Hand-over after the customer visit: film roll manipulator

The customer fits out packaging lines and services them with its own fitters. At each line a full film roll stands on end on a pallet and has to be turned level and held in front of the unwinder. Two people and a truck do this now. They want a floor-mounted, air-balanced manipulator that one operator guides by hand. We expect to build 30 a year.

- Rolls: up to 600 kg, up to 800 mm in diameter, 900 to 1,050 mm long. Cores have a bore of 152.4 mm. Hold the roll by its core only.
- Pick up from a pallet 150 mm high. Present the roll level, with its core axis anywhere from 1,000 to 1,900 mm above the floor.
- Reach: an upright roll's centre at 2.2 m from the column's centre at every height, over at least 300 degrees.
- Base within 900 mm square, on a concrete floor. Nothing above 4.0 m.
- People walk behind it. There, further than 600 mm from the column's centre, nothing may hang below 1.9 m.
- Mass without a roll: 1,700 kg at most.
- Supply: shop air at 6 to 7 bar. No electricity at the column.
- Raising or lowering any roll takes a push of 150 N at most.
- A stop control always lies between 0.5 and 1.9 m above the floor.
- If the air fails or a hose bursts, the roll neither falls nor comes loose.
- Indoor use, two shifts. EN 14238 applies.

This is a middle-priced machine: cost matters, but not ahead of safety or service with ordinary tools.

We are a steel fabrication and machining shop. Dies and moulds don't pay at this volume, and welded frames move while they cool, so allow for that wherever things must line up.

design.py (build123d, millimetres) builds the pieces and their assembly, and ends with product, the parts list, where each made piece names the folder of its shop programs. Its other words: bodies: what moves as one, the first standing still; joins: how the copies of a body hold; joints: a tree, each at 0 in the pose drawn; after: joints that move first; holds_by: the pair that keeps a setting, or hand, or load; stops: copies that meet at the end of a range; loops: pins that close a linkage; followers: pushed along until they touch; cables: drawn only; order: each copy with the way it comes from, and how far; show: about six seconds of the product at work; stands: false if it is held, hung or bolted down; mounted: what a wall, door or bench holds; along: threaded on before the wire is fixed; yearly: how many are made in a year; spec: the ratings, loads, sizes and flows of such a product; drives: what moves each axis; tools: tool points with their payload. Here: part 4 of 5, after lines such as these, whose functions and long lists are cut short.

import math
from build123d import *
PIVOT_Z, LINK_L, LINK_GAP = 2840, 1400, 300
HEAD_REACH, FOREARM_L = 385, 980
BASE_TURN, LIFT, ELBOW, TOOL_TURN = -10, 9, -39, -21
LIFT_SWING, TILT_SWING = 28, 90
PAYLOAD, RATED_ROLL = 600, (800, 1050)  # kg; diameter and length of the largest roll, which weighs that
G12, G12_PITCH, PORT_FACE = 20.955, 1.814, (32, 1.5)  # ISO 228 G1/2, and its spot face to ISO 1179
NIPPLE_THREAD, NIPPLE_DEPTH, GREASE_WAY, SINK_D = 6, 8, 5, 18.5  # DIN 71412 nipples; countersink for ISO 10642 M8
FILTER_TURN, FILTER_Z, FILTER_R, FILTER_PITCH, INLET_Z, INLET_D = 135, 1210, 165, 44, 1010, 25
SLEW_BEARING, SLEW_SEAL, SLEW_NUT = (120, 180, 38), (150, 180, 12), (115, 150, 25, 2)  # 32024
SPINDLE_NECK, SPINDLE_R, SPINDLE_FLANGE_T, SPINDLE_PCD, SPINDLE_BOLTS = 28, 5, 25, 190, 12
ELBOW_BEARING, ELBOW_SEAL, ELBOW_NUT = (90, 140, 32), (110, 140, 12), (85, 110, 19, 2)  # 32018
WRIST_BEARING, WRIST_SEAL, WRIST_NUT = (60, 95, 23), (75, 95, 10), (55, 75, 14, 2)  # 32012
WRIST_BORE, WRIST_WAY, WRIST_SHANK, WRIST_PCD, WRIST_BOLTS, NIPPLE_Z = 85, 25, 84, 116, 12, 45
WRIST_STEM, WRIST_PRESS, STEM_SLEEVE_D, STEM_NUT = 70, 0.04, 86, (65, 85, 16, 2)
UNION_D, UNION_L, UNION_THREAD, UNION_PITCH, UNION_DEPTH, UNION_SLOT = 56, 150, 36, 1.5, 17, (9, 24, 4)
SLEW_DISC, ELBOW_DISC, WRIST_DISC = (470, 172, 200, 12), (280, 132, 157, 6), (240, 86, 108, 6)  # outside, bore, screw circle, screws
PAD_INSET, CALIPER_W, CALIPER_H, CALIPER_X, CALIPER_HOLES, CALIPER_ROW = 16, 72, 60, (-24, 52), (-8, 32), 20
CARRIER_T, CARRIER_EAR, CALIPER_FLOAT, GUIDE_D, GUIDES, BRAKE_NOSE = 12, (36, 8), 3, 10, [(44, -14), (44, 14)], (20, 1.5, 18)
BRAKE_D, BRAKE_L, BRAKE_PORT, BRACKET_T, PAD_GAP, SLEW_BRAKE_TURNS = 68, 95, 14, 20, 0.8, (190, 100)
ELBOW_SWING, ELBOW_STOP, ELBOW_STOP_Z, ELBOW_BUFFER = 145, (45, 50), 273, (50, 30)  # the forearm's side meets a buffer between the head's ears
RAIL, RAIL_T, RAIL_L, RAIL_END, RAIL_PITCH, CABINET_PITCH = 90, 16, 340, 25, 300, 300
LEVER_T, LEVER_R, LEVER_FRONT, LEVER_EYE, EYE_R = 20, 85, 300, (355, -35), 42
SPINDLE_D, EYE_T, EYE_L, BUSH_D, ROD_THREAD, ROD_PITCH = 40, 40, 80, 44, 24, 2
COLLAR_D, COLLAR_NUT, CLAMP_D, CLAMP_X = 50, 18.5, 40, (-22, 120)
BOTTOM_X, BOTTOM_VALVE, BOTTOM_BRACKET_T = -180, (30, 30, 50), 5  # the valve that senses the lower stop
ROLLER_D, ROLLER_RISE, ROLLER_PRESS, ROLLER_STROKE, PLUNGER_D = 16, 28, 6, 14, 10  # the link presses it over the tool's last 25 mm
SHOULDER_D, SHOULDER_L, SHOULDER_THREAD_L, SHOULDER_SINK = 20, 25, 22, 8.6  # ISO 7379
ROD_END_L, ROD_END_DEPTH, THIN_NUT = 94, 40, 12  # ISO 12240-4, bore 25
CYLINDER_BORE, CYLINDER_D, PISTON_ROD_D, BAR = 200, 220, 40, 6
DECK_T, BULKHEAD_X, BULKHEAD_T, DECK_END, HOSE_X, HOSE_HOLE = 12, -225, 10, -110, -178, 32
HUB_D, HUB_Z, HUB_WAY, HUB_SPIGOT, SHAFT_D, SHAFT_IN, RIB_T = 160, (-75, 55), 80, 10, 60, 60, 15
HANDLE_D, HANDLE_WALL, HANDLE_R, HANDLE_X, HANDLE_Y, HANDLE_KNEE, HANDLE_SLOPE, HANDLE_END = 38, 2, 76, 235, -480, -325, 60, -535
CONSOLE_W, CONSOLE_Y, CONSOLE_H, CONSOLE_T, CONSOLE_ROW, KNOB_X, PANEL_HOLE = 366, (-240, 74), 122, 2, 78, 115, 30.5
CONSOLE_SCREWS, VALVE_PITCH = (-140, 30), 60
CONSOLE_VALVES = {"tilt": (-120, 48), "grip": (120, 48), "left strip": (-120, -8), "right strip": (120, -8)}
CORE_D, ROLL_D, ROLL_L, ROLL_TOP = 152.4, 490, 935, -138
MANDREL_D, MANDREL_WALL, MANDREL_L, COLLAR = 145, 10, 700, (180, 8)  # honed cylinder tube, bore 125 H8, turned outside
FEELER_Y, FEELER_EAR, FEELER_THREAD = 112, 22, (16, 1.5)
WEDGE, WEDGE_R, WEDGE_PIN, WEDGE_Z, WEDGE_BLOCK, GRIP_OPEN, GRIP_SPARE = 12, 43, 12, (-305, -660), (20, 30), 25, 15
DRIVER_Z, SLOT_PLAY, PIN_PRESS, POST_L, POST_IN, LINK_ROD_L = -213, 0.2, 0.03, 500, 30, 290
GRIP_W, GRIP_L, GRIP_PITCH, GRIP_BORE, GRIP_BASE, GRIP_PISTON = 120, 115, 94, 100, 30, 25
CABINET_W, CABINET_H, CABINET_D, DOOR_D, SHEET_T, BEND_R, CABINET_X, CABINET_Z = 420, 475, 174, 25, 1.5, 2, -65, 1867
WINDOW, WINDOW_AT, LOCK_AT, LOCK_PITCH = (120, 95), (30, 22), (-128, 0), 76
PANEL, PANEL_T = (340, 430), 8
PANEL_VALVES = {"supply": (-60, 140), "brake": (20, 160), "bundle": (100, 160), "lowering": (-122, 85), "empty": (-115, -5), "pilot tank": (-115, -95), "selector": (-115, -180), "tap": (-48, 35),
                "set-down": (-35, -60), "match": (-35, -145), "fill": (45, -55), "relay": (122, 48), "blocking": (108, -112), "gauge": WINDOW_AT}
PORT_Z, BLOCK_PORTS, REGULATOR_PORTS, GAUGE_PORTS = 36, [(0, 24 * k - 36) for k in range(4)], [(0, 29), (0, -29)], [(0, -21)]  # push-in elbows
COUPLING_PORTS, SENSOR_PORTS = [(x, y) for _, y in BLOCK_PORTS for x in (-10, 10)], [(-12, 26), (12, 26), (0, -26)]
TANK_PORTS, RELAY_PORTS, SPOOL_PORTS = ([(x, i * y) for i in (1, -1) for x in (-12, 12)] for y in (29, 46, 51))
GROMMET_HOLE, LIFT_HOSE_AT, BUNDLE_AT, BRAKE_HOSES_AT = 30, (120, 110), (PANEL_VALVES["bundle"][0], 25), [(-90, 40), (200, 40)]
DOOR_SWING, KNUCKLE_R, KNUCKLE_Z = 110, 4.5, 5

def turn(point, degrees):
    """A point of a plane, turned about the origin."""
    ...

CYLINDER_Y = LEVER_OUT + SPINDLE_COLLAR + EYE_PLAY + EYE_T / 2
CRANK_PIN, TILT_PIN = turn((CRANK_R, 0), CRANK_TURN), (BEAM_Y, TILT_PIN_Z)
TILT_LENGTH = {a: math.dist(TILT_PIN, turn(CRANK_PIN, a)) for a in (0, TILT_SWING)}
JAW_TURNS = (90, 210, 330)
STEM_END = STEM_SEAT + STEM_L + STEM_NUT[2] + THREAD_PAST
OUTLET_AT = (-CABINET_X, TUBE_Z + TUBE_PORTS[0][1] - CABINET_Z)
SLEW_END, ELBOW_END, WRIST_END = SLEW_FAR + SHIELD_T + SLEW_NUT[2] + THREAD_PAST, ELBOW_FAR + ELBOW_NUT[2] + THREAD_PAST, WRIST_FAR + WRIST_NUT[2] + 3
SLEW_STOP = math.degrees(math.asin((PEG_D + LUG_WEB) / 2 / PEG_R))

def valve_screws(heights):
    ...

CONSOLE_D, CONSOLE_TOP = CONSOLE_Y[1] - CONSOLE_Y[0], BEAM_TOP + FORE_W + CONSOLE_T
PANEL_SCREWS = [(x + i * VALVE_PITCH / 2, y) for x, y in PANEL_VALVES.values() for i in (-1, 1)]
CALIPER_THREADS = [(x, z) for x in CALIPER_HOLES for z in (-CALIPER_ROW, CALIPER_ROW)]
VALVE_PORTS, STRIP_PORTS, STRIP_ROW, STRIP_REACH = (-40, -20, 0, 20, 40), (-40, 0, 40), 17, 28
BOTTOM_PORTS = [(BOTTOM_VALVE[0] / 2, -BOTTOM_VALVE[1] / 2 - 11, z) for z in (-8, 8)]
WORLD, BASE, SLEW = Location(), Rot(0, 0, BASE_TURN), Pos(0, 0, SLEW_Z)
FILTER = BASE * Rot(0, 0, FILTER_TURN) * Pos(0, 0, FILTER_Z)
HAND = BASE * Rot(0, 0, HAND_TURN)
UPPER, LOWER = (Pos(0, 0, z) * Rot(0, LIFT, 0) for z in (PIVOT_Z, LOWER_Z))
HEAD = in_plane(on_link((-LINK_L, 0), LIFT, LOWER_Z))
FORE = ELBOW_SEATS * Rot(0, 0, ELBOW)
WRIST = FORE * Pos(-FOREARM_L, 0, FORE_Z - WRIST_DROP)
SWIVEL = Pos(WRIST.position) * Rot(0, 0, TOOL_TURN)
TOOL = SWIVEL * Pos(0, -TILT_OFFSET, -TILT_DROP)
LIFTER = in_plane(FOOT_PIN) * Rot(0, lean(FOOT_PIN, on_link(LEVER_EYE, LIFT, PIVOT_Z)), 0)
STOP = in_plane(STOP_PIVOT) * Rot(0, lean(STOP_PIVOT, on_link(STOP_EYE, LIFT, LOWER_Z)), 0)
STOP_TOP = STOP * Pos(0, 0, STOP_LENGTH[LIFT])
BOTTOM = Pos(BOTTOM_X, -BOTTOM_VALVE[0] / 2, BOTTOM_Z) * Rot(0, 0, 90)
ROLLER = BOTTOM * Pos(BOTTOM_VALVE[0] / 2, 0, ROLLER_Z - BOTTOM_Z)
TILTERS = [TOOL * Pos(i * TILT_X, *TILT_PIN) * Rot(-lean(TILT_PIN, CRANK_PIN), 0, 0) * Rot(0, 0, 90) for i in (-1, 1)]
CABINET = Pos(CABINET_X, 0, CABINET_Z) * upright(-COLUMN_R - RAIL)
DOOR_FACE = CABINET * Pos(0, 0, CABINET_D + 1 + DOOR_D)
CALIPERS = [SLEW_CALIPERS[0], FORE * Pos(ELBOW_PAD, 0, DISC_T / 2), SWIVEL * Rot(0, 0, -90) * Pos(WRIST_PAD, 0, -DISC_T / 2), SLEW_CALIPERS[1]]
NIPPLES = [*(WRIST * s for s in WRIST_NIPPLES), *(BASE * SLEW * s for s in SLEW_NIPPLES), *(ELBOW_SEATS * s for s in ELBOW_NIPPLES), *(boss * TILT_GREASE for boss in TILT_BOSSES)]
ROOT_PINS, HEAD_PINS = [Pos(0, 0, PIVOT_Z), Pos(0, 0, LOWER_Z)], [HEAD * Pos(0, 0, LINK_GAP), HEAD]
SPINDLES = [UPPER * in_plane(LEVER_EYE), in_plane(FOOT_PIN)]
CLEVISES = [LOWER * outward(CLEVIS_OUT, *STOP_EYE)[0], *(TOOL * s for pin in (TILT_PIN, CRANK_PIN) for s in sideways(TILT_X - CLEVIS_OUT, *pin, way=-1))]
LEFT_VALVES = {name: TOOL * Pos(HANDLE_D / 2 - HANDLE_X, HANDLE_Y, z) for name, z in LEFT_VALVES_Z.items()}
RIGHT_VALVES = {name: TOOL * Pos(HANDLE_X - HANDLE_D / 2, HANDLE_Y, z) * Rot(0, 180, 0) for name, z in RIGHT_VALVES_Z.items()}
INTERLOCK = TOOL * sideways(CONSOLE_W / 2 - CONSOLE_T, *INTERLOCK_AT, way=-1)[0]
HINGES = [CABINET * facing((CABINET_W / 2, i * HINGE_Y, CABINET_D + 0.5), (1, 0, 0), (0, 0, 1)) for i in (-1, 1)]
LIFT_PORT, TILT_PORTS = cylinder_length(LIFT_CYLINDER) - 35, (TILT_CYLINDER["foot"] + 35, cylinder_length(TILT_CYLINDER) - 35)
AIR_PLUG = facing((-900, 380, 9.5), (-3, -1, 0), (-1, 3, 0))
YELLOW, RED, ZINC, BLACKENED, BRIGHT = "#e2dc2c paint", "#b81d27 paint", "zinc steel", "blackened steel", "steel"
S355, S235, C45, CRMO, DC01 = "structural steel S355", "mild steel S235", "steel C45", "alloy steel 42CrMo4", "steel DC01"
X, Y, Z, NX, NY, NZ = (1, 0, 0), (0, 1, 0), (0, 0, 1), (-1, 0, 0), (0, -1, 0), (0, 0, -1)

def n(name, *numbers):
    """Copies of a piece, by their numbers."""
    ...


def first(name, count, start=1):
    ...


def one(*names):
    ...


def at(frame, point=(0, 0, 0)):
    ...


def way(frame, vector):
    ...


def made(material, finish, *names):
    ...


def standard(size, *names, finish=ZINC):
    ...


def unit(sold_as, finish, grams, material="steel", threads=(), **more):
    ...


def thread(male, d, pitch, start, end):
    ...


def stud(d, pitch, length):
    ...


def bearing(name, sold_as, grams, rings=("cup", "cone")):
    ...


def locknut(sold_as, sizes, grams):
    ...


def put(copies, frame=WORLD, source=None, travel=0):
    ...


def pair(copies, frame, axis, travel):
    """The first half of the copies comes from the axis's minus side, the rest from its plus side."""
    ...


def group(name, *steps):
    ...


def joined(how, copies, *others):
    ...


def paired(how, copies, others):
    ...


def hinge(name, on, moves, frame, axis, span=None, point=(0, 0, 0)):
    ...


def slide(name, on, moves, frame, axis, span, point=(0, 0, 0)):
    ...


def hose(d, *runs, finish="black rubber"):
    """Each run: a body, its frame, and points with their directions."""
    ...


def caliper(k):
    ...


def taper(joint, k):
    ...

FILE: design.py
def fill_boss(k, sleeve_copy):
    """Sleeve with its rings, both bearings and both spacers of the boss on pin k."""
    rings = [n("Pin bearing outer ring", j) + n("Pin bearing inner ring", j) for j in (2 * k - 1, 2 * k)]
    return [group(f"sleeve {k}", put([sleeve_copy]), *pair(n("Centring ring", 2 * k - 1, 2 * k), WORLD, Y, 30)),
            put(rings[1], WORLD, Y, 80), put([f"@sleeve {k}"], WORLD, NY, 350), put(rings[0], WORLD, NY, 80), *pair(n("Pin spacer", 2 * k - 1, 2 * k), WORLD, Y, 40)]


def grease(*numbers):
    return [put(n("Grease nipple", k), NIPPLES[k - 1], Z, 40) for k in numbers]


def cap_pin(caps, k, frame=WORLD):
    return [*pair(caps, frame, Y, 40), *pair(n("Cap screw", 2 * k - 1, 2 * k), frame, Y, 60)]


def clipped(*numbers):
    return n("Pin shim", *numbers) + n("Circlip", *numbers)


def pin_clevis(k):
    return [put(n("Clevis pin", k), CLEVISES[k - 1], Z, 80), put(n("Pin shim", k), CLEVISES[k - 1], NZ, 20), put(n("Circlip", k), CLEVISES[k - 1], NZ, 20)]


def cylinder(kind, k):
    return n(f"{kind} cylinder barrel", k) + n(f"{kind} cylinder rod", k)


def on_pin(k):
    return n("Pin bearing inner ring", 2 * k - 1, 2 * k) + n("Pin spacer", 2 * k - 1, 2 * k) + n("Centring ring", 2 * k - 1, 2 * k)


SLEW_RANGE = (BASE_TURN - 180 + SLEW_STOP, BASE_TURN + 180 - SLEW_STOP)
ELBOW_RANGE = (-ELBOW_SWING - ELBOW, ELBOW_SWING - ELBOW)
LIFT_RANGE = (-LIFT_SWING - LIFT, LIFT_SWING - LIFT)
PULL = 2 * math.pi / 4 * (CYLINDER_BORE ** 2 - PISTON_ROD_D ** 2) * BAR / 10  # N, two cylinders on their rod side
TILT_LEVER = Vector(TILT_PIN).cross(Vector(turn(CRANK_PIN, TILT_SWING))).length / TILT_LENGTH[TILT_SWING]  # with the roll level, where it asks most
LIFT_TORQUE, TILT_TORQUE = round(PULL * LEVER_EYE[0] / 1000, -2), round(PULL * TILT_LEVER / 1000, -1)
GRIP_FORCE = round(math.pi / 4 * GRIP_BORE ** 2 * BAR / 10, -2)
ROLL_CENTRE = (0, 0, ROLL_TOP - RATED_ROLL[1] / 2)
ROD_STUD = [thread(True, ROD_THREAD, ROD_PITCH, (0, 0, 0), (0, 0, 35))]
HAND_THREADS = [thread(False, 5, 0.8, (0, 0, z), (14, 0, z)) for z in valve_screws([0])]
HUNG_THREADS = [thread(False, 5, 0.8, (i * VALVE_PITCH / 2, 0, 0), (i * VALVE_PITCH / 2, 0, 12)) for i in (-1, 1)]
CALIPER = "floating brake caliper for a 10 mm disc, spring applied with 2.2 kN, released by a tandem 63 piston at 4.5 bar, with quick exhaust"
LIFT_UNIT, TILT_UNIT = "low-friction air cylinder 200 x 380, single acting, M24 x 2 rod, with hose-burst valve", "cushioned air cylinder 200 x 200, double acting, M24 x 2 rod, with throttles, pilot check valves and bleed screws"
GRIP_UNIT, UNION, LOCK = "compact air cylinder 100 x 40, double acting, M16 female rod, with pilot check valve and bleed screw", "rotary air union, six passages, axial ports with tube tails", "cabinet cam lock"
LIMITER_UNIT = "hydraulic safety damper 40 x 380 with bushed eyes; runs free, but its flow fuse shuts when it is pushed in faster than 125 mm/s; relief at 35 kN"
RING_BUFFER, ROLLER_VALVE = "polyurethane ring buffer 90 x 27 x 20, 95 Shore A, bonded to a 10 mm steel plate", "roller plunger 3/2 air valve, open at rest, vents after 2 mm of its 14 mm stroke"
PANEL_COPIES = one("Blocking valve", "Selector valve", "Balancing relay", "Cabinet gauge", "Pilot regulator", "Pilot tank", "Set-down valve", "Match valve", "Fill valve", "Lowering valve", "Tap manifold", "Bundle coupling") + first("Manifold", 2)
VALVE_ROW = CONSOLE_TOP - CONSOLE_T - 50


def ports_of(valve, ports):
    return [Vector(*PANEL_VALVES[valve], SHEET_T + PANEL_T + PORT_Z) + Vector(q) for q in ports]


def arch(d, a, b, top, via=None):
    """A hose in the cabinet, from port to port over the valves between, or round them by way of a point."""
    level = lambda p, z: Vector(p.X, p.Y, z)
    run = level(b, 0) - level(a, 0)
    r, out, back = min(run.length / 2, 4 * d), *((Vector(via) - level(a, 0), level(b, 0) - Vector(via)) if via else (run, run))
    over = [level(a, top) + out.normalized() * r, out, *([level(Vector(via), top), run] if via else []), *([level(b, top) - back.normalized() * r, back] if run.length > 2 * r else [])]
    return hose(d, ("turret", CABINET, *map(tuple, (a, Z, level(a, top - r), Z, *over, level(b, top - r), NZ, b, NZ))))


SUPPLY, BRAKE_FEED, TAP = (ports_of(name, BLOCK_PORTS) for name in ("supply", "brake", "tap"))
TANK, (GAUGE_IN,) = ports_of("pilot tank", TANK_PORTS), ports_of("gauge", GAUGE_PORTS)

GAUGE_LINE, RAISE_LINE, LOWER_LINE, BRAKE_LINE, DOWN_LINE, SLEW_BRAKE_LINE, TOOL_SUPPLY, LIFT_BRAKE_LINE = ports_of("bundle", COUPLING_PORTS)
RELAY_IN, RELAY_GAUGE, RELAY_PILOT, RELAY_OUT = ports_of("relay", RELAY_PORTS)
BLOCKING_PILOT, CYLINDER_TAP, BLOCKING_IN, BLOCKING_OUT = ports_of("blocking", SPOOL_PORTS)
(FROM_EMPTY, SELECTOR_OUT, SELECTOR_PILOT), (MATCH_OUT, MATCH_IN, MATCH_PILOT), (SENSOR_IN, SENSOR_OUT, SENSOR_PILOT) = (ports_of(name, SENSOR_PORTS) for name in ("selector", "match", "set-down"))
(EMPTY_IN, EMPTY_OUT), (FILL_IN, FILL_OUT), (LOWERING_GAUGE, LOWERING_IN) = (ports_of(name, REGULATOR_PORTS) for name in ("empty", "fill", "lowering"))
STUBS = {name: [(x + step, y, VALVE_ROW) for step in VALVE_PORTS] for name, (x, y) in CONSOLE_VALVES.items()}
STRIP_Y, STRIP_Z = CONSOLE_VALVES["left strip"][1] - STRIP_REACH, CONSOLE_TOP - CONSOLE_T - STRIP_ROW
BRAKE_TOP, LOOM_X, LOOM_Y, BRANCH = (0, 0, CALIPER_H / 2 + BRAKE_L + BRAKE_PORT), HANDLE_X - 30, HANDLE_Y + 65, 45
SET_DOWN = round(math.degrees(math.asin(math.sin(math.radians(LIFT)) - (TOOL.position.Z + ROLL_TOP - ROLL_L - 2) / LINK_L)) - LIFT, 1)


def dip(d, a, b, low):
    """A hose under the console, from stub to stub."""
    run = Vector(b) - Vector(a)
    r, along = min(run.length / 2, 4 * d), run.normalized()
    under = [Vector(*a[:2], low) + along * r, along] + ([Vector(*b[:2], low) - along * r, along] if run.length > 2 * r else [])
    return hose(d, ("tool", TOOL, *map(tuple, (a, NZ, (*a[:2], low + r), NZ, *under, (*b[:2], low + r), Z, b, Z))))


def bottom_hose(k, *inside):
    """From a port in the cabinet, out beside the lift brake's hose and over the stop arm, to port k of the bottom valve."""
    (y, z), x = BRAKE_HOSES_AT[1], BOTTOM_X + 44 + 10 * k
    y, z = y + 4 - 8 * k, z - 6
    return hose(4, ("turret", CABINET, *inside, (20 - CABINET_W / 2, y, z), NX, (-CABINET_W / 2, y, z), NX),
                ("turret", WORLD, (-298 - 8 * k, -208, 2085 - 14 * k), (0.2, 1, 0.8), (x - 20, -110, 2258 - 8 * k), (0.6, 0.8, 0.5), (x, -22, 2278), Y, (x, 0, 2296), Z), ("turret", BOTTOM, BOTTOM_PORTS[k], Y))


def tilt_hose(k, port):
    """From a stub of the tilt valve, over cylinder k and down its front, to one of its ports."""
    x, y, z = STUBS["tilt"][2 * k + port]
    side, drop = 2 * k - 1, 700 - 12 * port
    cross = [(x + 55, y, drop), X, (80, y, drop), X] if k else []
    down = [(100, side * 92, 60), Z] if port else []
    return hose(8, ("tool", TOOL, (x, y, z), NZ, (x, y, z - 45), NZ, *cross, (side * (150 - 14 * port), -30, 646), NY, (side * (146 - 16 * port), -160, 636), (0, -1, -0.3)),
                ("tilt barrels", TILTERS[k], *down, (114, side * 70, TILT_PORTS[port] - 42), Z, (120, side * 28, TILT_PORTS[port]), (0, -side, 0)))


def handle_hoses(side, d, valves):
    """A sleeved loom from a terminal strip down behind a handle, and its branches to the hand valves: place, tubes in the branch, the port's reach."""
    x, heights = side * (CONSOLE_VALVES["right strip"][0] + STRIP_PORTS[2]), [at(TOOL.inverse() * place)[2] + BRANCH for place, _, _ in valves]
    loom = hose(d, ("tool", TOOL, (x, STRIP_Y, STRIP_Z), NY, (x, -165, STRIP_Z), NY, (x, -224, 769), NZ, (x, -224, 720), NZ, (side * 176, -250, 680), (side * 0.6, -1, -0.5), (side * 226, -340, 598), (0, -1, -1.7),
                    (side * 216, -400, 490), (0, -0.45, -1), (side * LOOM_X, LOOM_Y, 400), NZ, (side * LOOM_X, LOOM_Y, min(heights)), NZ))
    return [loom, *(hose(6 + tubes, ("tool", TOOL, (side * LOOM_X, LOOM_Y, z), NZ), ("tool", place, (reach, 33, 0), NY)) for (place, tubes, reach), z in zip(valves, heights))]


product = {
    "name": "Pneumatic film roll manipulator, 600 kg",
    "yearly": 30,
    "pieces": {
        **made(S355, YELLOW, "Base plate", "Column", "Column doubler", "Gusset", "Column flange", "Mounting flange", "Filter bracket", "Slew housing", "Turret foot", "Reservoir tube", "Reservoir lid", "Fork beam", "Fork cheek", "Fork knee", "Jack block", "Outrigger",
               "Cylinder lug", "Buffer bracket", "Stop arm", "Valve bracket", "Cabinet rail", "Slew brake bracket", "Elbow brake bracket", "Link tube", "Root boss", "Head boss", "Lever plate", "Tail plate", "Tail lug", "Tail strap", "Tail tie",
               "Rod eye", "Stop rod lug", "Head side", "Head roof", "Head floor", "Head bulkhead", "Elbow stop", "Elbow housing", "Forearm hub", "Forearm tube", "Forearm cap", "Wrist neck"),
        **made(S235, YELLOW, "Counterweight", "End weight"),
        **made(DC01, YELLOW, "Cabinet", "Cabinet door", "Lock keeper", "Hand hole cover"),
        **made(CRMO, YELLOW, "Slew spindle", "Elbow spindle"),
        **made(CRMO, RED, "Wrist shaft"),
        **made(CRMO, BRIGHT, "Root pin", "Head pin", "Cross spindle"),
        **made(CRMO, BLACKENED, "Clevis pin", "Trunnion", "Stop peg", "Buffer pin"),
        **made("wear steel 450 HB", BLACKENED, "Jaw"),
        **made(S355, RED, "Spine", "Stem sleeve", "Crossbeam", "Saddle", "Beam diaphragm", "Beam cap", "Leg", "Tilt boss", "Stay ledge", "Tilt lug", "Wrist brake bracket", "Handle foot", "Handle stay", "Yoke hub", "Yoke shaft", "Yoke rib", "Crank", "Mandrel tube", "Mandrel collar"),
        **made(S235, RED, "Left handle", "Right handle"),
        **made(DC01, RED, "Left cover", "Right cover", "Console"),
        **made(S355, ZINC, "Slew brake disc", "Elbow brake disc", "Levelling bar"),
        **made(S355, BLACKENED, "Wrist brake disc", "Pin spacer", "Root sleeve", "Head sleeve", "Spindle collar", "Spindle spacer", "Spider", "Grease shield"),
        **made(C45, BLACKENED, "Wrist body", "Slew stop lug"),
        **made(C45, ZINC, "Stop block"),
        **made(C45, "chrome", "Stop rod"),
        **made("acetal (POM)", "white plastic", "Centring ring"),
        **made("phosphor bronze", "bronze", "Tilt bush", "Wedge block"),
        **made("aluminium 6061-T6", "aluminium", "Mandrel nose"),
        **made("aluminium 5052-H32", "aluminium", "Valve panel"),
        **made("acrylic", "clear", "Window"),
        "Spine cap": {"folder": "forearm_cap", "material": S355, "finish": RED},
        **made(C45, ZINC, "Root pin cap"),
        **{name: {"folder": "painted_pin_cap", "material": C45, "finish": YELLOW} for name in ("Head pin cap", "Spindle cap")},
        **standard("ROD M20x75", "Anchor stud", finish=YELLOW),  # resin anchors, 170 deep; what lies in the concrete is left out
        **standard("ISO7089 M20", "Anchor washer", finish=YELLOW),
        **standard("ISO4032 M20", "Anchor nut", finish=YELLOW),
        **standard("ISO4032 M20", "Flange nut"),
        **standard("ISO4017 M20x80", "Flange bolt"),
        **standard("ISO4017 M16x90", "Jack screw"),
        **standard("ISO4035 M16", "Jack nut"),
        **standard("ISO4017 M16x160", "Strap bolt", finish=YELLOW),
        **standard("ISO4017 M10x35 10.9", "Wrist bolt"),  # 65 N m with thread lock, for 35 kN of preload; the flange's faces are left bare
        **standard("ISO7089 M10", "Wrist washer"),  # 300 HV
        **standard("ISO4035 M24x2", "Stop nut"),  # with this fine pitch it is sold to ISO 8675
        **standard("ISO4032 M16", "Wedge nut", "Peg nut"),
        **standard(f"ROD M16x{LINK_ROD_L}", "Driver rod"),
        **standard(f"ROD M16x{POST_L}", "Wedge post"),  # both rods are grade 8.8
        "Wedge pin": unit("hardened dowel pin ISO 8734 12 x 35", BRIGHT, 31),
        **standard("ISO4762 M8x20", "Filter screw", "Cabinet screw", "Handle screw", "Stay screw"),
        **standard("ISO4762 M8x25", "Disc screw"),
        **standard("ISO4762 M8x30", "Caliper screw"),
        **standard("ISO4762 M6x20", "Wrist disc screw"),
        **standard("ISO4762 M5x12", "Valve screw", "Button screw, thread lock"),
        **standard("ISO4762 M10x130", "Grip cylinder screw"),
        **standard("ISO4017 M16x50 10.9", "Spindle bolt", finish=BLACKENED),  # 280 N m with thread lock; an open-ended torque wrench checks them from the side, over the brake disc
        **standard("ORING 34x3", "Spindle O-ring", finish="black rubber"),
        **standard("ISO4762 M12x140", "Trunnion screw", finish=BLACKENED),
        **standard("ISO4762 M20x50", "Tie screw, thread lock", finish=BLACKENED),
        **standard("ISO4762 M20x80", "Weight screw", finish=BLACKENED),
        # Cap, nose, trunnion and shoulder screws, strap bolts, the peg nut, buffers and rod ends go in with thread lock.
        **standard("ISO10642 M12x30", "Cap screw", finish=BLACKENED),
        **standard("ISO10642 M8x25", "Nose screw", "Slew disc screw"),
        **standard("ISO7380 M6x12", "Cover screw", "Console screw, thread lock", "Hand hole screw"),
        **standard("ISO7380 M5x10", "Console valve screw, thread lock", "Lock screw", "Clip screw", "Bottom valve screw, thread lock"),
        **standard("ISO4026 M8x20", "Spindle set screw", finish=BLACKENED),
        **standard("ISO4026 M8x25", "Union set screw", finish=BLACKENED),
        **standard("ISO4032 M8", "Union lock nut"),
        **standard("TAPPING 4.8x9.5", "Hinge screw"),
        **bearing("Slew bearing", "taper roller bearing 32024, 120 x 180 x 38", (1100, 2200)),
        **bearing("Elbow bearing", "taper roller bearing 32018, 90 x 140 x 32", (600, 1150)),
        **bearing("Wrist bearing", "taper roller bearing 32012, 60 x 95 x 23", (200, 400)),
        **bearing("Pin bearing", "shielded and greased spherical roller bearing 22210 ZZ, 50 x 90 x 23", (240, 390), ("outer ring", "inner ring")),
        "Slew seal": unit("shaft seal 150 x 180 x 12", "black rubber", 110, "rubber NBR"),
        "Elbow seal": unit("shaft seal 110 x 140 x 12", "black rubber", 80, "rubber NBR"),
        "Wrist seal": unit("shaft seal 75 x 95 x 10", "black rubber", 35, "rubber NBR"),
        "Slew locknut": locknut("slotted locknut M115 x 2, 150 x 25, with axial locking screws", SLEW_NUT, 1350),
        "Elbow locknut": locknut("slotted locknut M85 x 2, 110 x 19, with axial locking screws", ELBOW_NUT, 530),
        "Wrist locknut": locknut("slotted locknut M55 x 2, 75 x 14, with axial locking screws", WRIST_NUT, 210),
        "Stem locknut": locknut("slotted locknut M65 x 2, 85 x 16, with axial locking screws", STEM_NUT, 280),
        "Stop collar": unit("collar nut M24 x 2, collar 50", ZINC, 140, threads=[thread(False, ROD_THREAD, ROD_PITCH, (0, 0, 0), (0, 0, COLLAR_NUT))]),
        "Lift buffer": unit(RING_BUFFER, "black rubber", 140, "polyurethane rubber"),
        "Lift buffer plate": unit(RING_BUFFER, ZINC, 450),
        "Slew buffer": unit("polyurethane spring 63 x 25 x 125, 90 Shore A", "black rubber", 400, "polyurethane rubber"),
        "Elbow buffer": unit("polyurethane buffer 50 x 30, 90 Shore A, with M10 stud", "#e2dc2c plastic", 90, "polyurethane rubber", stud(10, 1.5, 15)),
        "Yoke shim": unit("supporting ring DIN 988 40 x 50 x 2", BRIGHT, 11),
        "Pin shim": unit("supporting ring DIN 988 25 x 35 x 2", BRIGHT, 7),
        "Lift cylinder barrel": unit(LIFT_UNIT, "aluminium", 15000, "aluminium"),
        "Lift cylinder rod": unit(LIFT_UNIT, "chrome", 9000, threads=ROD_STUD),
        "Speed limiter barrel": unit(LIMITER_UNIT, BLACKENED, 6500),
        "Speed limiter rod": unit(LIMITER_UNIT, "chrome", 4200),
        "Tilt cylinder barrel": unit(TILT_UNIT, "aluminium", 12000, "aluminium"),
        "Tilt cylinder rod": unit(TILT_UNIT, "chrome", 6500, threads=ROD_STUD),
        "Grip cylinder barrel": unit(GRIP_UNIT, "aluminium", 2500, "aluminium"),
        "Grip cylinder rod": unit(GRIP_UNIT, "chrome", 900, threads=[thread(False, 16, 2, (0, 0, 0), (0, 0, 30))]),
        "Eye bush": unit("PTFE-lined wrapped bush 40 x 44 x 40", "bronze", 80),
        "Rod end": unit("rod end, bore 25, M24 x 2 female", BLACKENED, 750, threads=[thread(False, ROD_THREAD, ROD_PITCH, (0, 0, -ROD_END_L), (0, 0, ROD_END_DEPTH - ROD_END_L))]),
        "Circlip": unit("circlip DIN 471 25 x 1.2", BLACKENED, 2, "spring steel", flexible=True),
        "Shoulder screw": unit("shoulder screw ISO 7379 20 x 25, M16", BLACKENED, 165, threads=[thread(True, 16, 2, (0, 0, -SHOULDER_L), (0, 0, -SHOULDER_L - SHOULDER_THREAD_L))]),
        "Brake caliper": unit(CALIPER, ZINC, 1900, threads=[thread(False, 8, 1.25, (x, -CALIPER_W / 2, z), (x, CARRIER_T - CALIPER_W / 2, z)) for x, z in CALIPER_THREADS]
                              + [thread(False, *BRAKE_NOSE[:2], (0, 0, CALIPER_H / 2), (0, 0, CALIPER_H / 2 - BRAKE_NOSE[2] - 1))]),
        "Brake pad": unit(CALIPER, "dark grey plastic", 8, "phenolic laminate"),
        "Brake cylinder": unit(CALIPER, "aluminium", 950, "aluminium", stud(*BRAKE_NOSE)),
        "Lift brake": unit("clamping cartridge for a 25 mm rod, spring applied, holds 5 kN, released at 4 bar", BLACKENED, 900),
        "Air swivel": unit("rotary air fitting G1/2 for 16 mm tube, with captive seal", "brass", 250, "brass", stud(G12, G12_PITCH, 14)),
        "Outlet fitting": unit("push-in fitting G1/2 for 16 mm tube, with captive seal", "brass", 45, "brass", stud(G12, G12_PITCH, 12)),
        "Drain cock": unit("drain cock G1/2, with captive seal", "brass", 90, "brass", stud(G12, G12_PITCH, 12)),
        "Safety valve": unit("safety valve G1/2, 8 bar, with captive seal", "brass", 130, "brass", stud(G12, G12_PITCH, 12)),
        "Grease nipple": unit("grease nipple DIN 71412 M6", ZINC, 3, threads=stud(NIPPLE_THREAD, 1, 5)),
        "Air plug": unit("quick-coupling plug for 13 mm hose", ZINC, 60),
        "Rotary union rotor": unit(UNION, BRIGHT, 750, threads=stud(UNION_THREAD, UNION_PITCH, 14)),
        "Rotary union stator": unit(UNION, "aluminium", 500, "aluminium"),
        "Filter regulator": unit("filter regulator G1/2 with a lockable dump valve, which also empties the machine when the supply falls under 5 bar", "dark grey plastic", 750, "aluminium", [thread(False, 8, 1.25, (i * FILTER_PITCH / 2, 0, 0), (i * FILTER_PITCH / 2, 14, 0)) for i in (-1, 1)]),
        "Blocking valve": unit("air-piloted poppet blocking valve G1/2, with a gauge port on its outlet; shuts when its pilot falls under 4.5 bar", "aluminium", 350, "aluminium"),
        "Manifold": unit("four-port manifold with one gallery and push-in fittings", "aluminium", 250, "aluminium"),
        "Tap manifold": unit("four-port manifold with one gallery and push-in fittings, its inlet with a 1.5 mm orifice", "aluminium", 250, "aluminium"),
        "Bundle coupling": unit("multi-tube coupling, six separate passages, one of them with three outlets", "black plastic", 300, "aluminium"),
        "Pilot tank": unit("pilot volume 0.2 l, with four ports", "aluminium", 300, "aluminium"),
        "Set-down valve": unit("adjustable pressure-sensing 3/2 valve G1/8, open while its pilot is under 1.8 bar", "aluminium", 250, "aluminium"),
        "Match valve": unit("air-piloted 2/2 poppet valve G1/8, open while its pilot is under 3.5 bar", "aluminium", 250, "aluminium"),
        "Fill valve": unit("needle throttle G1/8 in series with a soft-seated non-return valve", "aluminium", 120, "aluminium"),
        "Lowering valve": unit("lockable hand bleed valve G1/8, with silencer and a gauge port on its inlet", "#c0281e plastic", 200, "aluminium"),
        "Bottom valve": unit(ROLLER_VALVE, "aluminium", 100, "aluminium", [thread(False, 5, 0.8, (0, 0, z), (7.5, 0, z)) for z in valve_screws([0])]),
        "Bottom valve plunger": unit(ROLLER_VALVE, BRIGHT, 30),
        "Interlock block": unit("air logic block with two AND elements and one OR element, on its manifold", "aluminium", 300, "aluminium", HUNG_THREADS),
        "Roll feeler": unit("plunger 3/2 air valve, M16 x 1.5 nose, 20 mm overtravel", BLACKENED, 150, threads=stud(*FEELER_THREAD, COLLAR[1])),
        "Terminal strip": unit("terminal strip for air tubes, 20 separate ways, with multi-tube plugs", "black plastic", 180, "aluminium", HUNG_THREADS),
        "Hose clip": unit("hose tie mount with M5 insert", "black plastic", 4, "PA6", [thread(False, 5, 0.8, (0, 0, 0), (0, 0, 10))]),
        "Selector valve": unit("air-piloted 2/2 poppet valve G1/8, shut at rest, with a throttle and a by-pass non-return valve", "aluminium", 250, "aluminium"),
        "Pilot regulator": unit("relieving precision regulator G1/4, 0 to 8 bar", "dark grey paint", 350, "aluminium"),
        "Balancing relay": unit("piloted relieving regulator G1/2, with inlet check valve and exhaust throttle", "aluminium", 700, "aluminium"),
        "Cabinet gauge": unit("pressure gauge 50 mm, 0 to 10 bar, on its stand", "stainless steel", 400),
        "Console regulator": unit("panel regulator, 0 to 8 bar, with M30 x 1.5 neck", "chrome", 180, "aluminium", [thread(True, 30, 1.5, (0, 0, 0), (0, 0, 12))]),
        "Console gauge": unit("panel pressure gauge 40 mm, 0 to 10 bar", "white plastic", 70, "ABS", stud(30, 1.5, 22)),
        "Panel nut": unit("panel nut M30 x 1.5", "black plastic", 4, "PA6", [thread(False, 30, 1.5, (0, 0, 0), (0, 0, 6))]),
        "Tilt valve": unit("air-piloted 5/3 valve G1/4, spring centred, on its manifold", "aluminium", 380, "aluminium", HUNG_THREADS),
        "Grip valve": unit("air-piloted 5/2 memory valve G1/4 on its manifold", "aluminium", 380, "aluminium", HUNG_THREADS),
        "Grip button": unit("two push-button 3/2 air valves in one box", "light grey plastic", 260, "aluminium", HAND_THREADS),
        "Stop button": unit("latching mushroom stop 3/2 air valve in its box", "black plastic", 160, "aluminium", HAND_THREADS),
        "Lever valve": unit("5/3 lever air valve, spring centred, vented in the middle, in its box", "black plastic", 140, "aluminium", HAND_THREADS),
        "Brake lever valve": unit("hand-set 3/2 lever air valve in its box, held by its own outlet; springs back and vents under 5 bar", "black plastic", 140, "aluminium", HAND_THREADS),
        "Hold button": unit("push-button 3/2 air valve, spring return, vented at rest, in its box", "black plastic", 140, "aluminium", HAND_THREADS),
        "Load lever valve": unit("5/3 lever air valve, spring centred, vented in the middle, in its box", "black plastic", 140, "aluminium", HAND_THREADS),
        "Handle plug": unit("ribbed tube plug 38", "black rubber", 20, "rubber EPDM"),
        "Column grommet": unit("push-in grommet 16 x 25", "black rubber", 4, "rubber EPDM"),
        "Elbow end cap": unit("rubber-cased bore cap 140 x 8, with a hose hole", "black rubber", 140, "rubber NBR"),
        "Neck grommet": unit("push-in grommet 22 x 60", "black rubber", 45, "rubber EPDM"),
        "Grommet": unit("grommet 24 x 30", "black rubber", 4, "rubber"),
        **{name: unit("cabinet hinge 38 x 54, with a stop at 110 degrees", ZINC, 25) for name in ("Cabinet hinge leaf", "Door hinge leaf")},
        "Door lock": unit(LOCK, "chrome", 150, "zinc", [thread(False, 5, 0.8, (0, i * LOCK_PITCH / 2, 0), (0, i * LOCK_PITCH / 2, 9.5)) for i in (-1, 1)]),
        "Door lock cam": unit(LOCK, ZINC, 45),
        "Film roll": unit("film roll 490 x 935 on a 6 inch core, wrapped in foil", "aluminium", 220000, "PET", prop=True),
    },
    "bodies": {
        "frame": one("Base plate"),
        "turret": one("Slew spindle", "Spindle O-ring", "Grease shield", "Slew locknut", "Air swivel", "Turret foot", "Reservoir tube", "Reservoir lid", "Outlet fitting", "Drain cock", "Safety valve",
                      "Fork beam", "Outrigger", "Slew stop lug", "Buffer pin", "Cabinet", "Lock keeper", "Valve panel", "Valve bracket", "Bottom valve") + PANEL_COPIES
        + [c for name, count in (("Slew bearing cone", 2), ("Spindle bolt", SPINDLE_BOLTS), ("Fork cheek", 2), ("Fork knee", 4), ("Jack block", 4), ("Jack screw", 4), ("Jack nut", 4), ("Levelling bar", 2), ("Cylinder lug", 2),
                                 ("Buffer bracket", 2), ("Slew buffer", 2), ("Slew brake bracket", 2), ("Stop arm", 2), ("Cabinet rail", 2), ("Root sleeve", 2), ("Root pin", 2), ("Root pin cap", 4), ("Cap screw", 4), ("Cabinet screw", 4),
                                 ("Valve screw", len(PANEL_SCREWS)), ("Grommet", 5), ("Cabinet hinge leaf", 2), ("Bottom valve screw, thread lock", 2)) for c in first(name, count)] + n("Hinge screw", 1, 2, 5, 6) + clipped(6, 7)
        + caliper(1) + caliper(4) + n("Caliper screw", 1, 2, 7, 8) + on_pin(1) + on_pin(3) + n("Cross spindle", 2) + n("Spindle cap", 3, 4) + n("Cap screw", 11, 12) + n("Spindle set screw", 3, 4)
        + n("Spindle spacer", 3, 4) + n("Spindle collar", 3, 4),
        "valve plunger": one("Bottom valve plunger"),
        "door": one("Cabinet door", "Window", "Door lock") + first("Lock screw", 2) + first("Door hinge leaf", 2) + n("Hinge screw", 3, 4, 7, 8),
        "lock cam": one("Door lock cam"),
        "upper link": one("Link tube", "Root boss", "Head boss", "Tail lug", "Tail strap", "Tail tie", "Cross spindle") + n("Cap screw", 9, 10)
        + [c for name, count in (("Pin bearing outer ring", 4), ("Lever plate", 2), ("Tail plate", 2), ("Strap bolt", 2), ("Tie screw, thread lock", 2), ("Counterweight", 4), ("End weight", 8), ("Weight screw", 8),
                                 ("Spindle cap", 2), ("Spindle set screw", 2), ("Spindle spacer", 2), ("Spindle collar", 2)) for c in first(name, count)],
        "lower link": n("Link tube", 2) + n("Root boss", 2) + n("Head boss", 2) + first("Pin bearing outer ring", 4, 5) + first("Stop rod lug", 2) + one("Clevis pin") + clipped(1),
        "lift barrels": first("Lift cylinder barrel", 2) + one("Speed limiter barrel"),
        "lift rods": first("Lift cylinder rod", 2) + first("Rod eye", 2) + first("Eye bush", 2) + one("Speed limiter rod"),
        "stop block": one("Stop block", "Lift brake") + first("Shoulder screw", 2) + first("Lift buffer", 2) + first("Lift buffer plate", 2),
        "stop rod": one("Stop rod", "Rod end", "Stop nut") + first("Stop collar", 2),
        "head": one("Head roof", "Head floor", "Head bulkhead", "Elbow stop", "Elbow housing", "Elbow seal", "Elbow end cap", "Elbow brake disc") + on_pin(2) + on_pin(4) + first("Cap screw", 4, 5) + n("Grease nipple", 5, 6)
        + [c for name, count in (("Head side", 2), ("Head pin", 2), ("Head sleeve", 2), ("Head pin cap", 4), ("Elbow buffer", 2), ("Elbow bearing cup", 2), ("Disc screw", 6)) for c in first(name, count)],
        "forearm": one("Forearm hub", "Forearm tube", "Forearm cap", "Elbow spindle", "Elbow locknut", "Elbow brake bracket", "Wrist neck", "Wrist body", "Wrist seal", "Wrist brake disc", "Rotary union stator", "Union set screw",
                       "Union lock nut", "Neck grommet")
        + first("Elbow bearing cone", 2) + first("Wrist bolt", WRIST_BOLTS) + first("Wrist washer", WRIST_BOLTS) + first("Grease nipple", 2) + first("Wrist bearing cup", 2) + first("Wrist disc screw", 6) + caliper(2) + n("Caliper screw", 3, 4),
        "tool": one("Wrist shaft", "Wrist locknut", "Stem sleeve", "Stem locknut", "Rotary union rotor", "Wrist brake bracket", "Spine", "Crossbeam", "Left cover", "Right cover", "Console", "Console gauge", "Tilt valve", "Grip valve",
                    "Left handle", "Right handle", "Lever valve", "Brake lever valve", "Load lever valve", "Hold button", "Interlock block")
        + [c for name, count in (("Wrist bearing cone", 2), ("Spine cap", 2), ("Saddle", 2), ("Beam diaphragm", 2), ("Beam cap", 2), ("Leg", 2), ("Tilt boss", 2), ("Tilt bush", 2), ("Stay ledge", 2), ("Tilt lug", 4), ("Cover screw", 8), ("Hose clip", 4), ("Clip screw", 4),
                                 ("Console screw, thread lock", 2), ("Console regulator", 2), ("Panel nut", 3), ("Terminal strip", 2), ("Console valve screw, thread lock", 10), ("Handle foot", 2), ("Handle stay", 2),
                                 ("Handle screw", 4), ("Stay screw", 4), ("Handle plug", 2), ("Grip button", 2), ("Stop button", 2), ("Button screw, thread lock", 16)) for c in first(name, count)]
        + caliper(3) + n("Caliper screw", 5, 6) + n("Clevis pin", 2, 3) + clipped(2, 3) + n("Grease nipple", 7, 8),
        "tilt barrels": first("Tilt cylinder barrel", 2),
        "tilt rods": first("Tilt cylinder rod", 2) + n("Rod end", 2, 3),
        "yoke": one("Yoke hub", "Mandrel tube", "Mandrel collar", "Roll feeler", "Mandrel nose", "Grip cylinder barrel", "Film roll") + first("Yoke shim", 2) + first("Yoke shaft", 2) + first("Yoke rib", 2) + first("Crank", 4) + first("Trunnion", 2) + first("Trunnion screw", 2)
        + first("Nose screw", 6) + first("Grip cylinder screw", 4) + n("Clevis pin", 4, 5) + clipped(4, 5) + one("Wedge post") + first("Spider", 2) + first("Wedge nut", 5) + first("Wedge pin", 6) + first("Wedge block", 6),
        "driver": one("Grip cylinder rod", "Driver rod") + n("Spider", 3) + first("Wedge nut", 3, 6) + first("Wedge pin", 3, 7),
        **{f"jaw {k}": n("Jaw", k) for k in (1, 2, 3)},
    },
    # Welds are MAG fillets, with a leg of 0.7 to 1 times the thinner wall; under the tail plates they lie in a chamfer and are dressed flush. No 42CrMo4 piece is welded.
    # The reservoir tube on its foot and the forearm tube on its hub are welded through the whole wall, in their bevels, and crack tested. The reservoir, 14 l, is proof tested with water at 12 bar.
    # The elbow stop is welded to each ear above, below and up the lower half of the inside corner, which leaves room for the link's boss.
    "joins": [
        *joined("weld", first("Gusset", 4), "Base plate-1", "Column-1"), *joined("weld", one("Base plate", "Column flange", "Column doubler", "Filter bracket"), "Column-1"), ["Mounting flange-1", "Slew housing-1", "weld"],
        *joined("weld", one("Turret foot", "Reservoir lid", "Outrigger") + first("Cabinet rail", 2) + first("Stop arm", 2), "Reservoir tube-1"), *joined("weld", first("Slew brake bracket", 2), "Turret foot-1"),
        *joined("weld", one("Reservoir lid", "Valve bracket") + first("Fork cheek", 2) + first("Fork knee", 4) + first("Stop arm", 2), "Fork beam-1"),
        *joined("weld", n("Fork knee", 1, 2) + n("Jack block", 1, 2), "Fork cheek-1"), *joined("weld", n("Fork knee", 3, 4) + n("Jack block", 3, 4), "Fork cheek-2"),
        *joined("weld", first("Cylinder lug", 2), "Outrigger-1"), *paired("weld", first("Buffer bracket", 2), first("Cylinder lug", 2)),
        *paired("weld", first("Root boss", 2), first("Link tube", 2)), *paired("weld", first("Head boss", 2), first("Link tube", 2)),
        *joined("weld", first("Lever plate", 2), "Link tube-1", "Root boss-1"), *joined("weld", first("Stop rod lug", 2), "Link tube-2"),
        *joined("weld", first("Head side", 2), "Head roof-1", "Head floor-1", "Head bulkhead-1", "Elbow stop-1"), *joined("weld", one("Head bulkhead", "Elbow housing"), "Head roof-1", "Head floor-1"),
        *joined("weld", one("Forearm hub", "Wrist neck", "Forearm cap"), "Forearm tube-1"), ["Elbow brake bracket-1", "Forearm hub-1", "weld"],
        *joined("weld", one("Stem sleeve", "Crossbeam", "Wrist brake bracket") + first("Spine cap", 2), "Spine-1"), *joined("weld", first("Beam diaphragm", 2) + first("Beam cap", 2) + first("Leg", 2) + first("Tilt lug", 4), "Crossbeam-1"),
        *joined("weld", first("Saddle", 2), "Spine-1", "Crossbeam-1"), *paired("weld", first("Tilt boss", 2), first("Leg", 2)), *paired("weld", first("Stay ledge", 2), first("Leg", 2)),
        *joined("weld", one("Handle foot", "Handle stay"), "Left handle-1"), *joined("weld", n("Handle foot", 2) + n("Handle stay", 2), "Right handle-1"),
        *joined("weld", first("Yoke shaft", 2) + first("Yoke rib", 2) + one("Mandrel tube"), "Yoke hub-1"), ["Mandrel collar-1", "Mandrel tube-1", "weld"],
        *joined("weld", n("Crank", 1, 2) + n("Yoke rib", 1), "Yoke shaft-1"), *joined("weld", n("Crank", 3, 4) + n("Yoke rib", 2), "Yoke shaft-2"), ["Lock keeper-1", "Cabinet-1", "weld"],
        *joined("press", first("Slew bearing cup", 2) + one("Slew seal"), "Slew housing-1"), *joined("press", first("Elbow bearing cup", 2) + one("Elbow seal", "Elbow end cap"), "Elbow housing-1"),
        *joined("press", first("Wrist bearing cup", 2) + one("Wrist seal"), "Wrist body-1"), ["Elbow spindle-1", "Forearm hub-1", "press"], ["Wrist shaft-1", "Stem sleeve-1", "press"],
        *paired("press", first("Centring ring", 8), [c for k in (1, 2) for name in ("Root sleeve", "Head sleeve") for c in n(name, k, k)]),
        *paired("press", first("Pin bearing outer ring", 8), [c for k in (1, 2) for boss in ("Root boss", "Head boss") for c in n(boss, k, k)]),
        *paired("press", first("Eye bush", 2), first("Rod eye", 2)), *paired("press", first("Tilt bush", 2), first("Tilt boss", 2)), *paired("press", first("Wedge pin", 9), sorted(first("Spider", 3) * 3)),
        *paired("press", n("Wedge pin", 4, 1, 5, 2, 6, 3), first("Wedge block", 6)), *paired("press", first("Handle plug", 2), one("Left handle", "Right handle")), *paired("press", one("Column grommet", "Neck grommet"), one("Column", "Wrist neck")),
        *joined("snap", first("Grommet", 5), "Cabinet-1"), *paired("snap", first("Circlip", 7), first("Clevis pin", 5) + n("Buffer pin", 1, 1)), ["Window-1", "Cabinet door-1", "glue"],
        *joined("glue", first("Lift buffer", 2), "Stop block-1"), *paired("glue", first("Lift buffer plate", 2), first("Lift buffer", 2)), *paired("glue", first("Brake pad", 8), sorted(first("Brake caliper", 4) * 2)),
    ],
    "joints": [
        hinge("slew", "frame", "turret", SLEW, Z, SLEW_RANGE),
        hinge("lift", "turret", "upper link", UPPER, Y, LIFT_RANGE),
        hinge("lower link", "turret", "lower link", LOWER, Y),
        hinge("head", "upper link", "head", HEAD_PINS[0], Y),
        hinge("elbow", "head", "forearm", FORE, Z, ELBOW_RANGE),
        hinge("wrist", "forearm", "tool", SWIVEL, Z),
        hinge("tilt", "tool", "yoke", TOOL, X, (0, TILT_SWING)),
        slide("grip", "yoke", "driver", TOOL, NZ, (-GRIP_OPEN, 0)),  # ends on the core; the teeth have GRIP_SPARE more to sink in, and the cylinder is the stop
        {**hinge("door", "turret", "door", HINGES[0], NY, (0, DOOR_SWING), (0, 0, KNUCKLE_Z)), "after": {"lock": 90}, "holds_by": ["Door lock cam-1", "Lock keeper-1"]},
        {**hinge("lock", "door", "lock cam", DOOR_FACE, Z, None, (*LOCK_AT, -14)), "holds_by": ["Door lock-1", "Door lock cam-1"]},  # turns a quarter inside the lock
        hinge("lift cylinder lean", "turret", "lift barrels", LIFTER, Y),
        slide("lift cylinder stroke", "lift barrels", "lift rods", LIFTER, Z, None),
        slide("bottom valve", "turret", "valve plunger", ROLLER, NZ, (0, ROLLER_STROKE)),
        hinge("stop block lean", "turret", "stop block", STOP, Y),
        slide("stop rod travel", "stop block", "stop rod", STOP, Z, None),
        hinge("tilt cylinder lean", "tool", "tilt barrels", TOOL, X, None, (0, *TILT_PIN)),
        slide("tilt cylinder stroke", "tilt barrels", "tilt rods", TILTERS[0], Z, None),
        *(slide(f"jaw {k + 1}", "yoke", f"jaw {k + 1}", TOOL * Rot(0, 0, a) * Pos(WEDGE_R, 0, WEDGE_Z[0]) * Rot(0, -WEDGE, 0), NZ, None) for k, a in enumerate(JAW_TURNS)),
    ],
    "loops": [
        {"between": ["lower link", "head"], "at": at(HEAD), "axis": Y},
        {"between": ["lift rods", "upper link"], "at": at(SPINDLES[0]), "axis": Y},
        {"between": ["stop rod", "lower link"], "at": at(STOP_TOP), "axis": Y},
        {"between": ["tilt rods", "yoke"], "at": at(TOOL, (0, *CRANK_PIN)), "axis": way(TOOL, X)},
        *({"between": [f"jaw {k + 1}", "driver"], "type": "slot", "at": at(f, (WEDGE_R, 0, DRIVER_Z)), "axis": way(f, Y), "along": way(f, X)} for k, a in enumerate(JAW_TURNS) for f in [TOOL * Rot(0, 0, a)]),
    ],
    "followers": [{"joint": "bottom valve", "between": ["Bottom valve plunger-1", "Link tube-2"], "toward": -1}],
    "stops": [
        *({"joint": "slew", "at": round(a, 2), "between": ["Slew stop lug-1", "Stop peg-1"]} for a in SLEW_RANGE),
        {"joint": "elbow", "at": round(ELBOW_RANGE[0], 2), "between": ["Forearm tube-1", "Elbow buffer-2"]},
        {"joint": "elbow", "at": round(ELBOW_RANGE[1], 2), "between": ["Forearm tube-1", "Elbow buffer-1"]},
        {"joint": "door", "at": DOOR_SWING, "between": ["Door hinge leaf-1", "Cabinet hinge leaf-1"]},
        {"joint": "lift", "at": LIFT_RANGE[0], "between": ["Stop collar-1", "Lift buffer plate-1"]},
        {"joint": "lift", "at": LIFT_RANGE[1], "between": ["Stop collar-2", "Lift buffer plate-2"]},
    ],
    # Rated at 6 bar, peak at 7 bar, with links and roll level; lift and tilt each have two cylinders, of which one is named. Slew, elbow and wrist are pushed by hand and parked by their calipers.
    # The lift's brake parks the balanced arm against 0.75 kN at the tool, and the blocking valve carries the load; all brakes are drawn released and don't move
    "drives": [
        {"joint": "lift", "by": cylinder("Lift", 1), "rated": LIFT_TORQUE, "peak": round(LIFT_TORQUE * 7 / BAR, -2), "speed": 8, "brake": True},
        {"joint": "tilt", "by": cylinder("Tilt", 1), "rated": TILT_TORQUE, "peak": round(TILT_TORQUE * 7 / BAR, -1), "speed": 10},
        {"joint": "grip", "by": cylinder("Grip", 1), "rated": GRIP_FORCE, "peak": round(GRIP_FORCE * 7 / BAR, -2), "speed": 25},
    ],
    "tools": [{"on": "Mandrel tube-1", "at": at(TOOL, ROLL_CENTRE), "payload_kg": PAYLOAD}],

    # There are no electrics. One rail: shop air, 6 to 7 bar, up to 1500 l/min, by the floor hose, filter regulator and air swivel into the reservoir.
    # Reservoir -> supply manifold -> relay, empty regulator, and the bundle's supply tube. Locked off, or when the supply fails, the filter regulator's dump valve empties all of these.
    # The bundle holds six tubes, each with a passage of its own in coupling and rotary union: supply (10 mm); brake (6 mm); raise, lower, down and gauge (4 mm).
    # Run, in the tool: supply -> both stop buttons in series -> brake lever, upper grip buttons and hold button.
    # Brake: run -> brake lever -> releases the four calipers and the lift brake, opens the blocking valve, shuts the match valve, and feeds load lever and bottom valve.
    #   The lever is the reset: it springs back when run is lost, and only a hand sets it again, so nothing moves when the air returns or a stop button is unlatched.
    # Grip: run -> both upper grip buttons in series -> grip valve closes the jaws, at the pressure of the right knob. Held: closed jaws -> roll feeler -> interlock block.
    # Raise: load lever up -> left knob (the limit, 5.5 bar for 600 kg) -> interlock block, only while held -> fill valve -> pilot tank, slowly.
    # Lower: load lever down, or jaws open -> interlock block -> opens the selector, which lets the pilot tank down slowly to the empty regulator (1.6 bar); its by-pass keeps the tank from falling under that.
    #   Without a signal three poppets in the cabinet seal the tank: a lost feeler, grip pressure or tube holds the load, and never lowers it.
    # Lift: pilot tank -> relay -> blocking valve -> thick hose -> rod side of both lift cylinders. Gauge: relay -> console gauge.
    # Tap: the cylinders' side of the blocking valve -> tap manifold -> set-down valve's pilot, match valve, lowering valve and cabinet gauge.
    # Parked, stopped or without air: springs set all brakes, the blocking valve traps the lift air, the load lever is dead, and check valves hold tilt and grip.
    #   The match valve then joins the pilot tank to the cylinders, so the relay takes the load over at the pressure that carries it.
    #   The lowering valve bleeds the cylinders by hand: a hanging roll sinks at 20 mm/s against the lift brake, and the valve is locked open for work on the machine.
    # Down: brake -> bottom valve, shut on the lower stop -> set-down valve, open only when the cylinders no longer carry a roll -> both lower grip buttons in series -> grip valve opens the jaws.
    # Tilt: run -> hold button, only while the right hand presses it -> interlock block, only while the jaws are closed -> tilt lever -> tilt valve -> tilt cylinders.
    # A lost roll: the speed limiter shuts at 0.5 m/s at the tool, and stops the arm within 70 mm.
    # The bundle, the looms and the hoses from the terminal strips each hold several tubes; branches and the elbow brake's tee are drawn without their fittings
    # The hose in the column goes in through the grommet and is pushed into the swivel through the hand hole; the union's tails are threaded through shaft and neck as these are fitted.
    "cables": [
        hose(19, ("frame", AIR_PLUG, (0, 0, -20), NZ), ("frame", WORLD, (-620, 500, 9.5), (1, 0.6, 0), (-70, 920, 9.5), (1, 0.65, 0), (350, 1080, 9.5), X, (560, 800, 9.5), NY, (310, 380, 44), (-1, -1.2, 0.2), (100, 140, 300), Z, (70, 135, 780), (-0.1, 0, 1)),
             ("frame", FILTER, (FILTER_R, -78, -200), Z, (FILTER_R, -78, -25), Z)),
        hose(16, ("frame", FILTER, (FILTER_R + 42, -36, -25), NZ, (FILTER_R + 44, -25, -140), NZ, (FILTER_R - 15, 0, INLET_Z - FILTER_Z), NX, (70, 0, INLET_Z - FILTER_Z), NX, (0, 0, -120), Z), ("frame", SLEW, (0, 0, -SLEW_END - 60), Z)),
        arch(16, Vector(*OUTLET_AT, 24 - PORT_FACE[1] - RAIL), SUPPLY[0], 110), arch(6, SUPPLY[1], EMPTY_IN, 105), arch(16, SUPPLY[2], RELAY_IN, 130), arch(10, SUPPLY[3], TOOL_SUPPLY, 115),
        arch(6, EMPTY_OUT, FROM_EMPTY, 105, (-150, -70)), arch(4, LOWER_LINE, SELECTOR_PILOT, 105), arch(6, SELECTOR_OUT, TANK[2], 75), arch(4, RAISE_LINE, FILL_IN, 70), arch(4, FILL_OUT, TANK[3], 85),
        arch(6, TANK[0], RELAY_PILOT, 145), arch(16, RELAY_OUT, BLOCKING_IN, 135), arch(4, RELAY_GAUGE, GAUGE_LINE, 80),
        arch(6, BRAKE_LINE, BRAKE_FEED[0], 115), arch(6, BRAKE_FEED[1], BLOCKING_PILOT, 165), arch(4, BRAKE_FEED[2], MATCH_PILOT, 160),
        arch(6, CYLINDER_TAP, TAP[2], 80), arch(4, TAP[1], SENSOR_PILOT, 120), arch(4, TAP[3], MATCH_IN, 95), arch(4, MATCH_OUT, TANK[1], 75), arch(6, TAP[0], LOWERING_IN, 115), arch(4, LOWERING_GAUGE, GAUGE_IN, 70),
        bottom_hose(0, tuple(BRAKE_FEED[3]), Z, (0, 200, 66), NX, (-100, 204, 50), (-1, 0, -0.2)),
        bottom_hose(1, tuple(SENSOR_IN), Z, (-60, -20, 64), (-1, 1.5, 0), (-80, 60, 64), Y, (-105, 160, 55), (-1, 1.2, -0.2)), arch(4, SENSOR_OUT, DOWN_LINE, 105),
        hose(20, ("turret", CABINET, tuple(BLOCKING_OUT), Z, (LIFT_HOSE_AT[0], -CABINET_H / 2 + 10, LIFT_HOSE_AT[1]), NY, (LIFT_HOSE_AT[0], -CABINET_H / 2 - 10, LIFT_HOSE_AT[1]), NY),
             ("turret", WORLD, (140, -325, 1535), (1, -0.3, 0), (215, -345, 1650), Z, (255, -320, 2050), (0.15, 0.05, 1)), ("lift barrels", LIFTER, (105, -CYLINDER_Y - 125, LIFT_PORT - 100), (0.2, 0, 1), (120, -CYLINDER_Y - 28, LIFT_PORT), Y)),
        hose(20, ("lift barrels", LIFTER, (120, 28 - CYLINDER_Y, LIFT_PORT), Y, (120, CYLINDER_Y - 28, LIFT_PORT), Y)),
        hose(6, ("turret", CABINET, tuple(SLEW_BRAKE_LINE), Z, (110, 172, 142), Z, (85, 172, 170), NX, (-140, 130, 165), (-1, -0.6, -0.2), (-178, 70, 120), (0, -0.6, -1), (-178, -20, 55), (0, -1, -0.2), (-180, -62, 40), NY, (-CABINET_W / 2, *BRAKE_HOSES_AT[0]), NX),
             ("turret", WORLD, (-315, -180, 1780), Y, (-250, -70, 1782), (0.6, 0.8, -0.1)), ("turret", CALIPERS[0], BRAKE_TOP, NZ)),
        hose(6, ("turret", CALIPERS[0], BRAKE_TOP, Z), ("turret", WORLD, (-205, 20, 1775), (0.3, 1, 0), (-95, 185, 1775), (1, 0.6, 0)), ("turret", CALIPERS[3], BRAKE_TOP, NZ)),
        hose(6, ("turret", CABINET, tuple(LIFT_BRAKE_LINE), Z, (110, 196, 105), Z, (85, 205, 130), NX, (-100, 205, 80), (-1, 0, -0.2), (20 - CABINET_W / 2, *BRAKE_HOSES_AT[1]), NX, (-CABINET_W / 2, *BRAKE_HOSES_AT[1]), NX),
             ("turret", WORLD, (-318, -190, 2055), (0, 1, -0.2), (-225, -55, 2040), (0.7, 0.7, 0)), ("stop block", STOP, (CLAMP_X[1] - 15, 0, -CLAMP_D / 2 - 10), Z)),
        hose(20, ("turret", CABINET, (BUNDLE_AT[0], PANEL_VALVES["bundle"][1] + 50, BUNDLE_AT[1]), Y, (BUNDLE_AT[0], CABINET_H / 2 + 8, BUNDLE_AT[1]), Y),
             ("turret", WORLD, (90, -224, 2175), (1, 0.05, 0.7), (133, -165, 2222), (0, 1, 0.4), (128, 30, 2275), (0, 1, 0.3), (92, 130, 2375), (-0.1, 0.2, 1), (98, 130, 2455), (0.2, 0, 1), (118, 122, 2545), Z, (45, 85, 2622), (-1, -0.6, 0)),
             ("lower link", LOWER, (-200, -45, 71), (-1, -0.15, 0), (-700, -45, 71), NX, (200 - LINK_L, -62, 75), NX),
             ("head", HEAD, (-70, -45, 85), (-1, 0.35, 0), (HOSE_X, 0, -20), NZ, (HOSE_X, 0, -75), NZ, ((HOSE_X - HEAD_REACH) / 2, 0, -195), NX, (-HEAD_REACH, 0, -75), Z),
             ("forearm", FORE, (0, 0, 0), Z, (0, 0, 124), Z, (-62, 0, 186), NX, (-124, 0, 124), NZ, (-186, 0, 62), NX, (186 - FOREARM_L, 0, 62), NX, (124 - FOREARM_L, 0, 124), Z, (62 - FOREARM_L, 0, 202), NX, (-FOREARM_L, 0, 146), NZ),
             ("forearm", WRIST, (0, 0, WRIST_END + UNION_L), NZ)),
        hose(20, ("tool", SWIVEL, (0, 0, WRIST_END - 14), NZ, (0, 0, -STEM_END), NZ), ("tool", TOOL, (45, 90, 628), (1, -1.3, 0), (120, -8, 725), Z, STUBS["right strip"][2], Z)),
        hose(18, ("tool", TOOL, STUBS["right strip"][0], NZ, (81, 26, 705), (0, 0.2, -1), (26, 28, 652), NX, (-26, 28, 652), NX, (-81, 26, 705), (0, -0.2, 1), STUBS["left strip"][4], Z)),
        hose(12, ("tool", INTERLOCK, (0, 0, 50), Z), ("tool", TOOL, (-88, -100, 795), (0.2, 0.4, 1), (CONSOLE_VALVES["left strip"][0] + STRIP_PORTS[2], STRIP_Y, STRIP_Z), Y)),
        dip(16, STUBS["left strip"][0], STUBS["tilt"][4], 725), dip(16, STUBS["right strip"][4], STUBS["grip"][0], 725),
        *(hose(8, ("tool", TOOL, (i * KNOB_X, CONSOLE_Y[0] + 72, CONSOLE_TOP - CONSOLE_ROW), Y, (i * CONSOLE_VALVES["right strip"][0], STRIP_Y, STRIP_Z), Y)) for i in (-1, 1)),
        hose(4, ("tool", TOOL, (0, CONSOLE_Y[0] + 34, CONSOLE_TOP - CONSOLE_ROW), Y, (17, -189, 769), X, (58, -189, 773), X, (79, -165, 782), Y, (80, STRIP_Y, STRIP_Z), Y)),
        *(tilt_hose(k, port) for k in (0, 1) for port in (0, 1)),
        *(hose(8, ("tool", TOOL, STUBS["grip"][1 + k], NZ, (90, 48 - 10 * k, 640), NZ, (90, 56 - 12 * k, 150), NZ, (88, 20 - 12 * k, 72), NY),
               ("yoke", TOOL, (76, -15 - 12 * k, 125), Z, (76 - 5 * k, -8 - 12 * k, 180), Z, (26 + 22 * k, 0, 232 - 14 * k), NX, (44 * k - 22, 0, HUB_Z[1] + GRIP_L + 14), NZ)) for k in (0, 1)),
        hose(8, ("tool", TOOL, STUBS["right strip"][1], NZ, (90, 22, 640), NZ, (90, 72, 170), NZ), ("yoke", TOOL, (72, 100, 50), (-0.5, 0.3, -1), (0, FEELER_Y, ROLL_TOP + COLLAR[1] + 55), NZ)),
        hose(6, ("forearm", FORE, (-118, 12, 152), Z, (-60, 40, 168), X, (70, 20, 175), X), ("forearm", CALIPERS[1], BRAKE_TOP, NZ)),
        hose(6, ("tool", TOOL, STUBS["right strip"][3], NZ, (142, -6, 730), NZ, (140, 50, 690), Y, (112, 100, 740), Z, (80, 80, 880), Z), ("tool", CALIPERS[2], (45, 50, -20), Z, (38, 40, 135), Z, BRAKE_TOP, NZ)),
        *handle_hoses(-1, 18, [(LEFT_VALVES[name], *branch) for name, *branch in (("grip", 4, 18), ("stop", 2, 25), ("tilt", 3, 20), ("brake", 2, 20), ("low stop", 2, 25))]),
        *handle_hoses(1, 16, [(RIGHT_VALVES["grip"], 4, 18), (RIGHT_VALVES["hold"], 2, 20), (RIGHT_VALVES["load"], 3, 20)]),
    ],
    "order": [
        put(one("Base plate")), put(one("Column"), WORLD, Z, 100), put(first("Gusset", 4), WORLD, Z, 1400), put(one("Column doubler"), HAND, X, 80), put(one("Column flange"), WORLD, Z, 60), put(one("Filter bracket"), FILTER, X, 100),
        put(first("Anchor stud", 12), WORLD, Z, 100), put(first("Anchor washer", 12), WORLD, Z, 80), put(first("Anchor nut", 12), WORLD, Z, 80),
        group("slew housing", put(one("Slew housing")), put(one("Mounting flange"), WORLD, NZ, 60), put(taper("Slew", 1), WORLD, Z, 80), put(one("Slew seal"), WORLD, Z, 40), put(one("Slew brake disc"), WORLD, Z, 40),
              put(first("Slew disc screw", SLEW_DISC[3]), WORLD, Z, 50), put(one("Stop peg"), WORLD, Z, 40), put(one("Peg nut"), WORLD, NZ, 30), *grease(3, 4)),
        group("slew spindle", put(one("Slew spindle")), put(one("Spindle O-ring"), WORLD, Z, 30)),
